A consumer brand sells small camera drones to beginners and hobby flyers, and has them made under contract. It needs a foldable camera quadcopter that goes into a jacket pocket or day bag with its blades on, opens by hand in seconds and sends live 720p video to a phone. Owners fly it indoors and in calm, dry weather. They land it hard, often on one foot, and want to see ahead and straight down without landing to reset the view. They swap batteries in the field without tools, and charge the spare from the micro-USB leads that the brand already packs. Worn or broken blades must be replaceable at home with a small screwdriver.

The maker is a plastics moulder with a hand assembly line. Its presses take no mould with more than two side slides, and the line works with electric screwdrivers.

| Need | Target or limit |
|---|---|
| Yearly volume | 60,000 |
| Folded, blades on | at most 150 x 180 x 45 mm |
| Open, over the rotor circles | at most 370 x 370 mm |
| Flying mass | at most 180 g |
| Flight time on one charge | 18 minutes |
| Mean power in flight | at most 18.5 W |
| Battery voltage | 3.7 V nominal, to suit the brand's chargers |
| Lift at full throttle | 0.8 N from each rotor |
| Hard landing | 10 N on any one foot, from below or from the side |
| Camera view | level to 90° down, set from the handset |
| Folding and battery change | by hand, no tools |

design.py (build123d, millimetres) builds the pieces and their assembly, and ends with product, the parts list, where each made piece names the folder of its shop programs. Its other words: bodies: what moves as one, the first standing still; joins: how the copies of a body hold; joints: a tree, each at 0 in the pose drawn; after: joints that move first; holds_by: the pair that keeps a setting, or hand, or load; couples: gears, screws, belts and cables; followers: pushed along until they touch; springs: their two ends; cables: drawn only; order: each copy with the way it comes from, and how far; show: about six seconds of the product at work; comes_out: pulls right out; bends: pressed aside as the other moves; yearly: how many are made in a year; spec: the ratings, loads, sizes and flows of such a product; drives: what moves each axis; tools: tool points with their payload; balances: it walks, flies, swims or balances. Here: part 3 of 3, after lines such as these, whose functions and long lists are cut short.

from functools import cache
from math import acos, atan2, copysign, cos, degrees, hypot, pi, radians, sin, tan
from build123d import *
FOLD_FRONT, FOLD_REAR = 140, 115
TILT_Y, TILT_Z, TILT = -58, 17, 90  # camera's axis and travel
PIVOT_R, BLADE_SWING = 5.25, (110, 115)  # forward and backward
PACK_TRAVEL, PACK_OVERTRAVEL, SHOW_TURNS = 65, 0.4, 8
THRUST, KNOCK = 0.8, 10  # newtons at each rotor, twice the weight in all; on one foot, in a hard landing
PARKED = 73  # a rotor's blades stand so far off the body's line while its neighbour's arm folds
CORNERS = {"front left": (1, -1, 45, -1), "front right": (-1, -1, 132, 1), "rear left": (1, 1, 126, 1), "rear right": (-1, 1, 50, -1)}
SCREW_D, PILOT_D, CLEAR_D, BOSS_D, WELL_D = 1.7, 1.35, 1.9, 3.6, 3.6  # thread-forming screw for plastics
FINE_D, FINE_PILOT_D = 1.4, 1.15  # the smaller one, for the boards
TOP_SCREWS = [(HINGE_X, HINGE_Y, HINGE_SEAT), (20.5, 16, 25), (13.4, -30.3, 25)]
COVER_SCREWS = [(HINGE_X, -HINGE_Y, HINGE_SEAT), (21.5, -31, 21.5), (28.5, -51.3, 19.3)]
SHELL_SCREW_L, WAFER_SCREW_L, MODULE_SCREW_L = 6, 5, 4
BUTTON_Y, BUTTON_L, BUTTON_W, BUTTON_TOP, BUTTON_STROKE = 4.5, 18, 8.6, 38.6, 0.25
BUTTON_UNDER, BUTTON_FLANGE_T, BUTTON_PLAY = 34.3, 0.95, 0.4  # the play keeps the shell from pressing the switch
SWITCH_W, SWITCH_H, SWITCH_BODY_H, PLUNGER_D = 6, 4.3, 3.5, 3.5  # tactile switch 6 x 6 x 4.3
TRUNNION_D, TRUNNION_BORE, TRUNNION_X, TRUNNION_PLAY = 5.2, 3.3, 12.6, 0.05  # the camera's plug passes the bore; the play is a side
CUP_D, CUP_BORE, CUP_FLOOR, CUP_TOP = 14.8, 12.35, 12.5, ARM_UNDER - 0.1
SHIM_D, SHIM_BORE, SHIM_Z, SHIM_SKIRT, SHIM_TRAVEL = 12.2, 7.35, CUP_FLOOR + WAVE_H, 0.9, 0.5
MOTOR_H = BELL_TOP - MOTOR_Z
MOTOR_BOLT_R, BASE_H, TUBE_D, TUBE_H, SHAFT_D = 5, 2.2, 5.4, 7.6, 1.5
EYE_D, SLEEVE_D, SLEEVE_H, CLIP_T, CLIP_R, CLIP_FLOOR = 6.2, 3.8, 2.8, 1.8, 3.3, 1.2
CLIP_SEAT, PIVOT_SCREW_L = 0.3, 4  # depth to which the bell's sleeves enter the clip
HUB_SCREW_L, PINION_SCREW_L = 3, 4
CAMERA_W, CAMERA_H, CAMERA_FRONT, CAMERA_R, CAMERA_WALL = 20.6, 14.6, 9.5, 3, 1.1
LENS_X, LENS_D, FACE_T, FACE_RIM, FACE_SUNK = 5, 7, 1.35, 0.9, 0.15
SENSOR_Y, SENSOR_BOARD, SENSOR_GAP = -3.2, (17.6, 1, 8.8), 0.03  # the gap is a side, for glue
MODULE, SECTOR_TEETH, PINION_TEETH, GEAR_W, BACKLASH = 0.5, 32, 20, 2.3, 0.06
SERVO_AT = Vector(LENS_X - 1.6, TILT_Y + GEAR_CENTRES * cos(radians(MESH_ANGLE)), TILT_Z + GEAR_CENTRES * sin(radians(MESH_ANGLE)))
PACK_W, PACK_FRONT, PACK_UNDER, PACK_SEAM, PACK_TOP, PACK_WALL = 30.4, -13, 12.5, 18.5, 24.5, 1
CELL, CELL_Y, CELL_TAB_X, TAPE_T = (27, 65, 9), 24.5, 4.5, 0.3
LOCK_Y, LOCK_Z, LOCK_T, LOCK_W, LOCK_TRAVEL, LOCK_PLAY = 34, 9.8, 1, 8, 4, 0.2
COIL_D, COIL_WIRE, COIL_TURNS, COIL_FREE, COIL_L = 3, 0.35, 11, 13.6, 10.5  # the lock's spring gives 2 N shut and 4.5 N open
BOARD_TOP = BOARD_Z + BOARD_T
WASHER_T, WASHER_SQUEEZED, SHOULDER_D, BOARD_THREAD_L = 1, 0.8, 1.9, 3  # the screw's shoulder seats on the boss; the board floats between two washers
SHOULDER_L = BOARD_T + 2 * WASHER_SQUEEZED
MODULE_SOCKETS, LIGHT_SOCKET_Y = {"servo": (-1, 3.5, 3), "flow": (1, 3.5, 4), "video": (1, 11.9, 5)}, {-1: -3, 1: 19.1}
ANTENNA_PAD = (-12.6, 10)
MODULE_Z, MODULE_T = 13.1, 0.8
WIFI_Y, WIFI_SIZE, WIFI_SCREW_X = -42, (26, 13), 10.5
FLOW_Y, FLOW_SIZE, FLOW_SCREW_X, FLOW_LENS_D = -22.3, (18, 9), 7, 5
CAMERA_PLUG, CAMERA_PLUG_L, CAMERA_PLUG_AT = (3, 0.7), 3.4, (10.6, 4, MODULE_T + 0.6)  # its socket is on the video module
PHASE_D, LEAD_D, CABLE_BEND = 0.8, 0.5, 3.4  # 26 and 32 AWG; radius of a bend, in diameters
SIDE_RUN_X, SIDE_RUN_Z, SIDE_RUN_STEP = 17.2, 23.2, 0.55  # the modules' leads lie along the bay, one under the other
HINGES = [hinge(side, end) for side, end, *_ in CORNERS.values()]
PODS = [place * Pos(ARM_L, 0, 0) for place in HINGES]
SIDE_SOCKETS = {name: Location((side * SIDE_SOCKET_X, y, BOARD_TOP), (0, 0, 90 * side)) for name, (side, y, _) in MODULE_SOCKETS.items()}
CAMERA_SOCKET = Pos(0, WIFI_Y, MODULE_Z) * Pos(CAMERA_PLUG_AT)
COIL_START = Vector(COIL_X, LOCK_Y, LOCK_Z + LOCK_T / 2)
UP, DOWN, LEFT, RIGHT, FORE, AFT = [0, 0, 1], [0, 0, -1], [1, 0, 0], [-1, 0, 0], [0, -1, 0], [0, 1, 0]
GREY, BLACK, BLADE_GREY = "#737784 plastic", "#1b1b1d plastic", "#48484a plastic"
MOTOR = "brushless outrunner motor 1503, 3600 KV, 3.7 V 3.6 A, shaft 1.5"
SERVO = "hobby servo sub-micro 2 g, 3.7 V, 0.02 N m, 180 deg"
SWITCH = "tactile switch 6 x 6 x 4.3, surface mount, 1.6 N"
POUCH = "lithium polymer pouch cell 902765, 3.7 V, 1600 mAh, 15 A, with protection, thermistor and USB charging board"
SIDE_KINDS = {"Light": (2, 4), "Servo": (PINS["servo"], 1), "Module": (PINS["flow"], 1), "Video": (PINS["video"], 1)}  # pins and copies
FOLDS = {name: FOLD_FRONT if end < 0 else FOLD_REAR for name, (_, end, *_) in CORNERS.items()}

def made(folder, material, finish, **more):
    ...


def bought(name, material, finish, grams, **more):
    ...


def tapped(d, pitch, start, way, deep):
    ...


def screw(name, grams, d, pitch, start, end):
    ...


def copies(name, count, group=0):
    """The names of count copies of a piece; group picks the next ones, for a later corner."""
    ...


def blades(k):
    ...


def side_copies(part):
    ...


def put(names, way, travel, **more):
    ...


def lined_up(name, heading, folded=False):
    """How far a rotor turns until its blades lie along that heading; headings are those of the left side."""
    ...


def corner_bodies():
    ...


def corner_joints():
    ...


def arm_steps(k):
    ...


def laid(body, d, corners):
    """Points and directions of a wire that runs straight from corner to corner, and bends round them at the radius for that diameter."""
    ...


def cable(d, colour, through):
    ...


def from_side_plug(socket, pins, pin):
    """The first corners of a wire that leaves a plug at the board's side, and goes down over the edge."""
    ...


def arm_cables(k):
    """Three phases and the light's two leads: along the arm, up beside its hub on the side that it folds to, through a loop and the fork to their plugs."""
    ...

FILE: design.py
def module_cables():
    """The leads of servo, flow sensor and video module, along the bay and through its hooks to their plugs; the camera's lead; the two aerials."""
    top, cables, lanes = MODULE_Z + MODULE_T, [], {1: 0, -1: 0}
    for name, (side, _, pins) in MODULE_SOCKETS.items():
        wires = list(enumerate(("red", "black", "white", "yellow")[:pins]))  # from pin 1: supply, ground, signals
        for n, (pin, colour) in enumerate(wires[::side]):
            plug = from_side_plug(SIDE_SOCKETS[name], pins, pin)
            x, y, z = side * SIDE_RUN_X, plug[0][1], SIDE_RUN_Z - lanes[side] * SIDE_RUN_STEP
            lanes[side] += 1
            end = {"servo": [(x, FLOW_Y, z), (-3, FLOW_Y, z), (-3, SERVO_AT.Y + 12, z)],
                   "flow": [(x, FLOW_Y, z), (n - 2, FLOW_Y, z), (n - 2, FLOW_Y, top)],
                   "video": [(x, FLOW_Y - 2, z), (6.5, FLOW_Y - 2, z), (6.5, WIFI_Y + 5.9 - 0.6 * (3 - n), z), (6.5, WIFI_Y + 5.9 - 0.6 * (3 - n), top)]}[name]
            cables.append(cable(LEAD_D, colour, laid("frame", LEAD_D, plug + [(x, y, z)] + end)))
    outside, front, (x, y), plug = TRUNNION_X + 2.8, WIFI_Y - 4.6, ANTENNA_PAD, CAMERA_SOCKET.position + (CAMERA_PLUG_L, 0, 0)
    lead = laid("camera", PHASE_D, [(3, TILT_Y + SENSOR_Y, TILT_Z), (3, TILT_Y, TILT_Z), (7, TILT_Y, TILT_Z)]) + laid(
        "frame", PHASE_D, [(TRUNNION_X - 1, TILT_Y, TILT_Z), (outside, TILT_Y, TILT_Z), (outside, TILT_Y + 7, TILT_Z), (plug.X + 4, front + 1, plug.Z + 0.5), plug + (4, 0, 0), plug])
    aerials = [[(x, y, BOARD_TOP + LEAD_D / 2), (-18.6, y, BOARD_TOP + LEAD_D / 2), (-18.6, y, 22), (-18.6, -9.5, 20)],
               [(-9, front, top + LEAD_D / 2), (-26, front, top + 0.6), (-39, front - 1, top + 0.6)]]
    return cables + [cable(PHASE_D, "black", lead)] + [cable(LEAD_D, "white", laid("frame", LEAD_D, aerial)) for aerial in aerials]


def spun(turns):
    return {f"{name} rotor": 360 * turns for name in CORNERS}


def stowed(end, heading, folded=False, further=0):
    return {f"{name} rotor": 360 * SHOW_TURNS + lined_up(name, heading, folded) + further for name, corner in CORNERS.items() if corner[1] == end}


def folded_in(end):
    return {f"{name} fold": FOLDS[name] for name, corner in CORNERS.items() if corner[1] == end}


product = {
    "name": "Folding camera quadcopter",
    "yearly": 60000,
    "pieces": {
        "Lower shell": made("lower_shell", "ABS", BLACK),
        "Top shell": made("top_shell", "ABS", GREY),
        "Left shoulder cover": made("left_shoulder_cover", "ABS", BLACK),
        "Right shoulder cover": made("right_shoulder_cover", "ABS", BLACK),
        "Nose bezel": made("nose_bezel", "ABS", GREY),
        "Battery bay": made("battery_bay", "ABS", BLACK),
        "Battery lock": made("battery_lock", "acetal (POM)", BLACK),
        "Lock spring": made("lock_spring", "stainless steel 304", "steel"),
        "Button": made("button", "ABS", "#c8e600 plastic"),
        "Hinge shim": made("hinge_shim", "acetal (POM)", BLACK),
        "Arm": made("arm", "PC-ABS", BLACK),
        "Arm cover": made("arm_cover", "PC-ABS", BLACK),
        "Foot": made("foot", "PC", "#f4f4f2 plastic"),
        "Light board": made("light_board", "FR4", "white plastic"),
        "Clockwise blade": made("cw_blade", "PA6", BLADE_GREY),
        "Anticlockwise blade": made("ccw_blade", "PA6", BLADE_GREY),
        "Blade clip": made("blade_clip", "PC", "clear"),
        "Camera housing": made("camera_housing", "ABS", BLACK),
        "Camera lid": made("camera_lid", "ABS", BLACK),
        "Camera face": made("camera_face", "ABS", BLACK),
        "Tilt pinion": made("tilt_pinion", "acetal (POM)", "white plastic"),
        "Main board": made("main_board", "FR4", "green plastic"),
        "Battery contact": made("battery_contact", "phosphor bronze", "gold", flexible=True),
        "Battery tray": made("battery_tray", "ABS", GREY, set=True),  # moulded with its energy director, and drawn as welded
        "Battery top": made("battery_top", "ABS", GREY),
        "Motor base": bought(MOTOR, "aluminium", "black anodised", 0.8, threads=[tapped(1.6, 0.35, bolt.position, UP, BASE_H) for bolt in PolarLocations(MOTOR_BOLT_R, 3)]),
        "Motor stator": bought(MOTOR, "electrical steel", "steel", 1.7),
        "Motor winding": bought(MOTOR, "copper", "copper", 1.2),
        "Motor bearing": bought(MOTOR, "bearing steel", "steel", 0.12),
        "Motor bell": bought(MOTOR, "aluminium and steel", "aluminium", 4,
                             threads=[tapped(1.6, 0.35, (x, 0, MOTOR_H + SLEEVE_H + CLIP_SEAT), DOWN, 4.3) for x in (PIVOT_R, -PIVOT_R)]
                             + [tapped(1.4, 0.3, (0, 0, MOTOR_H + SLEEVE_H), DOWN, 3.2)]),
        "Servo case": bought(SERVO, "pa6", "black plastic", 1.9),
        "Servo output": bought(SERVO, "pom", "white plastic", 0.1, threads=[tapped(1.4, 0.3, (LENS_X - SERVO_AT.X + GEAR_W - 1, 0, 0), RIGHT, PINION_SCREW_L)]),
        "Camera module": bought("camera module 720p, f/2.2, 65 deg, 3.3 V 0.3 W", "FR4", "black plastic", 1),
        "Video module": bought("Wi-Fi video module 2.4 GHz, 3.7 V 0.8 W", "FR4", "steel", 2),
        "Flow module": bought("optical flow sensor module with lens, 3.0 V 0.05 W", "FR4", "black plastic", 0.7),
        "Switch body": bought(SWITCH, "pa6", "black plastic", 0.25),
        "Switch plunger": bought(SWITCH, "pom", "grey plastic", 0.025),
        "Arm socket": bought("board socket Molex Pico-Lock 205338-0003, 3 pins, pitch 2, 4 A on 26 AWG", "pa6", "white plastic", 0.15),
        "Arm plug": bought("crimp plug Molex Pico-Lock 205341-0203, 3 pins, pitch 2, 4 A on 26 AWG, keyed", "pa6", "white plastic", 0.08),
        **{f"{kind} socket": bought(f"board socket JST ACH BM0{pins}B, {pins} pins, pitch 1.2, 2 A", "pa6", "white plastic", 0.01 * pins) for kind, (pins, _) in SIDE_KINDS.items()},
        **{f"{kind} plug": bought(f"crimp plug JST ACHR-0{pins}V, {pins} pins, pitch 1.2, 2 A, keyed", "pa6", "white plastic", 0.01 * pins) for kind, (pins, _) in SIDE_KINDS.items()},
        "Camera socket": bought("board socket JST XSR SM04B, 4 pins, pitch 0.6", "pa6", "white plastic", 0.02),
        "Camera plug": bought("plug JST XSR 04XSR-36S, 4 pins, pitch 0.6, keyed", "pa6", "white plastic", 0.01),
        "Hinge spring": bought("crest-to-crest wave spring CM12-L1, bore 12, shaft 9, free length 4.3, 7 N/mm, 20 N", "spring steel", "steel", 0.17),
        "Cell": bought(POUCH, "lithium polymer in foil", "aluminium", 32.5),
        "Cell board": bought(POUCH, "FR4", "green paint", 1.2),
        "Cell tape": bought("double-sided foam tape 20 x 45 x 0.3", "foam", "white plastic", 0.05),
        "Board washer": bought("silicone washer 4 x 1.9 x 1, 50 Shore A", "silicone", "white rubber", 0.01),
        **{f"{use} screw": {"bought": f"TAPPING {SCREW_D}x{SHELL_SCREW_L}"} for use in ("Shell", "Bezel", "Servo")},
        "Module screw": {"bought": f"TAPPING {FINE_D}x{MODULE_SCREW_L}"},
        **{f"{use} screw": screw("wafer head thread-forming screw 1.7 x 5, head 3 x 0.5", 0.09, SCREW_D, -0.65, 0, WAFER_SCREW_L) for use in ("Arm", "Bay")},
        "Board screw": screw("thread-forming shoulder screw 1.4 x 3, shoulder 1.9 x 2.6", 0.13, FINE_D, -0.5, SHOULDER_L, SHOULDER_L + BOARD_THREAD_L),
        # Motor and pivot screws come with a nylon locking patch, since liquid locker cracks the clip; the pivot screws take 0.025 N m. The size's name leaves that out
        "Motor screw": {"bought": "ISO7045 M1.6x3"},
        "Pivot screw": {"bought": f"ISO7045 M1.6x{PIVOT_SCREW_L}"},
        "Hub screw": screw("pan head precision screw M1.4 x 3 with nylon locking patch", 0.05, FINE_D, 0.3, 0, HUB_SCREW_L),
        "Pinion screw": screw("pan head precision screw M1.4 x 4", 0.06, FINE_D, 0.3, 0, PINION_SCREW_L),
    },

    "bodies": {
        "frame": ["Lower shell-1"],
        **corner_bodies(),
        "camera": ["Camera housing-1", "Camera lid-1", "Camera face-1", "Camera module-1"],
        "pinion": ["Servo output-1", "Tilt pinion-1", "Pinion screw-1"],
        "button": ["Button-1"],
        "plunger": ["Switch plunger-1"],
        "lock": ["Battery lock-1"],
        "battery": ["Battery tray-1", "Battery top-1", "Cell tape-1", "Cell-1", "Cell board-1"],
    },
    "joins": [
        ["Camera lid-1", "Camera housing-1", "glue"], ["Camera face-1", "Camera housing-1", "glue"], ["Camera face-1", "Camera lid-1", "glue"],
        ["Camera module-1", "Camera housing-1", "glue"], ["Camera module-1", "Camera lid-1", "glue"],
        ["Battery top-1", "Battery tray-1", "weld"],  # ultrasonic
        ["Cell tape-1", "Battery tray-1", "glue"], ["Cell-1", "Cell tape-1", "glue"],
        *[[part, "Main board-1", "solder"] for part in ["Switch body-1"] + copies("Battery contact", 2) + copies("Arm socket", 4) + side_copies("socket")],
        # The small plugs hold by friction. The arm plugs also latch, which is not drawn
        *[[plug, socket, "press"] for plug, socket in zip(copies("Arm plug", 4) + side_copies("plug"), copies("Arm socket", 4) + side_copies("socket"))],
        ["Camera socket-1", "Video module-1", "solder"], ["Camera plug-1", "Camera socket-1", "press"],
    ],
    "joints": [
        *corner_joints(),
        {"name": "camera tilt", "type": "hinge", "on": "frame", "moves": "camera", "at": [0, TILT_Y, TILT_Z], "axis": LEFT, "range": [0, TILT]},
        {"name": "servo", "type": "hinge", "on": "frame", "moves": "pinion", "at": list(SERVO_AT), "axis": LEFT},
        {"name": "button", "type": "slide", "on": "frame", "moves": "button", "at": [0, BUTTON_Y, BUTTON_TOP], "axis": DOWN, "range": [-BUTTON_PLAY, BUTTON_STROKE], "holds_by": "hand"},
        {"name": "switch", "type": "slide", "on": "frame", "moves": "plunger", "at": [0, BUTTON_Y, BOARD_TOP + SWITCH_H], "axis": DOWN, "range": [0, BUTTON_STROKE]},
        {"name": "battery lock", "type": "slide", "on": "frame", "moves": "lock", "at": [0, LOCK_Y, LOCK_Z], "axis": LEFT, "range": [0, LOCK_TRAVEL]},
        {"name": "battery", "type": "slide", "on": "frame", "moves": "battery", "at": [0, CELL_Y, PACK_SEAM], "axis": AFT, "range": [-PACK_OVERTRAVEL, PACK_TRAVEL], "comes_out": True,
         "after": {"battery lock": LOCK_TRAVEL}, "holds_by": ["Battery lock-1", "Battery tray-1"]},
    ],
    "couples": [{"follows": "servo", "drive": "camera tilt", "ratio": -SECTOR_TEETH / PINION_TEETH, "between": ["Tilt pinion-1", "Camera lid-1"]}],
    "followers": [{"joint": "switch", "between": ["Switch plunger-1", "Button-1"], "toward": -1},
                  *[{"joint": f"{name} detent", "between": [f"Hinge shim-{k + 1}", f"Arm cover-{k + 1}"], "toward": -1} for k, name in enumerate(CORNERS)]],
    "springs": [{"copy": "Lock spring-1", "from": ["lock", list(COIL_START)], "to": ["frame", list(COIL_START + (COIL_L, 0, 0))]},
                *[{"copy": f"Hinge spring-{k + 1}", "from": ["frame", [*place.position][:2] + [CUP_FLOOR]], "to": [f"{name} shim", [*place.position][:2] + [SHIM_Z]]}
                  for k, (name, place) in enumerate(zip(CORNERS, HINGES))]],
    "bends": [[contact, "Cell board-1"] for contact in copies("Battery contact", 2)],
    "drives": [
        *[{"joint": f"{name} rotor", "by": [f"Motor stator-{k + 1}", f"Motor bell-{k + 1}"], "rated": 0.006, "peak": 0.0093, "speed": 45000, "brake": False} for k, name in enumerate(CORNERS)],
        {"joint": "camera tilt", "by": ["Servo case-1", "Servo output-1"], "rated": 0.01, "peak": 0.028, "speed": 45, "brake": False},
    ],
    "tools": [{"on": "Camera face-1", "at": [LENS_X, TILT_Y - CAMERA_FRONT - FACE_T, TILT_Z], "payload_kg": 0}],
    "balances": True,
    # Rails: the pack gives 3.7 V, 15 A at most, through its protection board and the two contacts to a transistor switch on the main board. All else lies behind it:
    #   5.0 A in hover, 12.3 A at full thrust, 14.7 A with all four bridges at their limit, 0.001 mA when off. The board makes 3.0 V, 0.1 A, for its processor, radio,
    #   inertial sensor, barometer and the flow sensor, and switches 3.7 V, 0.6 A, for the servo, the video module and the lights.
    #   Its processor reads the voltage at the bridges, and lands the craft once the mean over 10 seconds falls to 3.4 V.
    # Button: it works the on/off controller of that switch. A press turns the craft on; held for a second it cuts drives and all, whatever the processors do.
    # Rotors: each has a sensorless three-phase bridge with its own controller, three 26 AWG leads and a 4 A plug of its own; the loop has 0.34 ohm. A motor takes 1.7 A in hover
    #   at 5,350 rpm, and 2.9 A for 0.8 N at 7,500 rpm. A 20 milliohm shunt and the controller's comparator cut each pulse at 3.5 A (0.0093 N m), also if the rotor is blocked.
    # Foot lights: a 2-pin plug each, 6 mA. Servo, 3 pins: supply, ground and pulse. Flow sensor, 4 pins: supply, ground and I2C.
    # Video module, 5 pins: supply, ground and two serial wires; it feeds the camera through a lead of four cores, which plugs into it.
    # The last two wires are quarter-wave aerials, open at their far ends. The dabs of glue that hold them are not drawn
    "cables": [wire for k in range(4) for wire in arm_cables(k)] + module_cables(),
    "order": [
        {"put": ["Lower shell-1"]},
        {"group": "lock", "steps": [{"put": ["Battery lock-1"]}, put("Lock spring-1", LEFT, 20)]},
        {"group": "video", "steps": [{"put": ["Video module-1"]}, put("Camera socket-1", UP, 8)]},
        put("@lock", UP, 25), put("@video", UP, 25), put("Flow module-1", UP, 25), put(copies("Module screw", 4), UP, 20),
        put(["Servo case-1", "Servo output-1"], UP, 20), put(copies("Servo screw", 2), UP, 15),
        {"group": "camera", "steps": [{"put": ["Camera housing-1"]}, put("Camera module-1", LEFT, 20), put("Camera lid-1", LEFT, 15), put("Camera face-1", FORE, 8)]},
        put("@camera", UP, 25), {"put": ["Tilt pinion-1"], "path": [[GEAR_W + 0.3, 0, 0], [0, 0, 20]]}, put("Pinion screw-1", LEFT, 8), put("Camera plug-1", LEFT, 4),
        put("Nose bezel-1", FORE, 25), put(copies("Bezel screw", 2), UP, 20),
        put("Battery bay-1", UP, 25), put(copies("Bay screw", 4), UP, 20),
        {"group": "board", "steps": [{"put": ["Main board-1"]}, put(["Switch body-1", "Switch plunger-1"], UP, 8), put(copies("Arm socket", 4), UP, 8),
                                     put(side_copies("socket"), UP, 8), put(copies("Battery contact", 2), DOWN, 8),
                                     put(copies("Board washer", 4, 1), UP, 8), put(copies("Board screw", 4), UP, 8), put(copies("Board washer", 4), DOWN, 8)]},
        put("@board", UP, 25),
        put(copies("Hinge spring", 4), UP, 15), put(copies("Hinge shim", 4), UP, 15),
        *[step for k in range(4) for step in (arm_steps(k), put(f"@arm {k + 1}", UP, 30))],
        put(copies("Arm plug", 2), FORE, 6), put(copies("Arm plug", 2, 1), AFT, 6), put(side_copies("plug"), UP, 6),
        put(["Left shoulder cover-1", "Right shoulder cover-1"], UP, 25), put("Button-1", UP, 10), put("Top shell-1", UP, 30), put(copies("Shell screw", 2 * len(TOP_SCREWS + COVER_SCREWS)), DOWN, 25),
        put([blade for k in range(4) for blade in blades(k)], UP, 8), put(copies("Blade clip", 4), UP, 8), put(copies("Pivot screw", 8) + copies("Hub screw", 4), UP, 10),
        {"group": "battery", "steps": [{"put": ["Battery tray-1"]}, put("Cell tape-1", UP, 12), put(["Cell-1", "Cell board-1"], UP, 15), put("Battery top-1", UP, 15)]},
        put("@battery", AFT, PACK_TRAVEL + 5, aside={"Battery lock-1": [LOCK_TRAVEL, 0, 0]}),
    ],
    "show": [
        {"move": {"button": BUTTON_STROKE}, "seconds": 0.2}, {"move": {"button": 0}, "light": True, "seconds": 0.2},
        {"move": {**spun(SHOW_TURNS / 2), "camera tilt": TILT}, "seconds": 1.4, "steady": True},
        {"move": {**spun(SHOW_TURNS), "camera tilt": 0}, "seconds": 1.4, "steady": True},
        {"move": {**stowed(-1, 90, True), **stowed(1, 90 + PARKED)}, "seconds": 0.4},
        {"move": folded_in(-1), "seconds": 1.1},
        {"move": stowed(1, 90 + PARKED, further=-PARKED), "seconds": 0.3},
        {"move": {**folded_in(1), **stowed(1, 90 + PARKED, further=FOLD_REAR - PARKED)}, "seconds": 1.1},
    ],
    "spec": {"grams": 165, "volts": 3.7, "watts": 18.5, "run_hours": 0.3, "loads": [
        *[{"on": bell, "newtons": THRUST, "way": UP} for bell in copies("Motor bell", 4)],
        *[{"on": foot, "newtons": KNOCK, "way": way, "at": list(pod.position)} for foot, pod, way in zip(copies("Foot", 4), PODS, (UP, LEFT, UP, AFT))],
    ]},
}
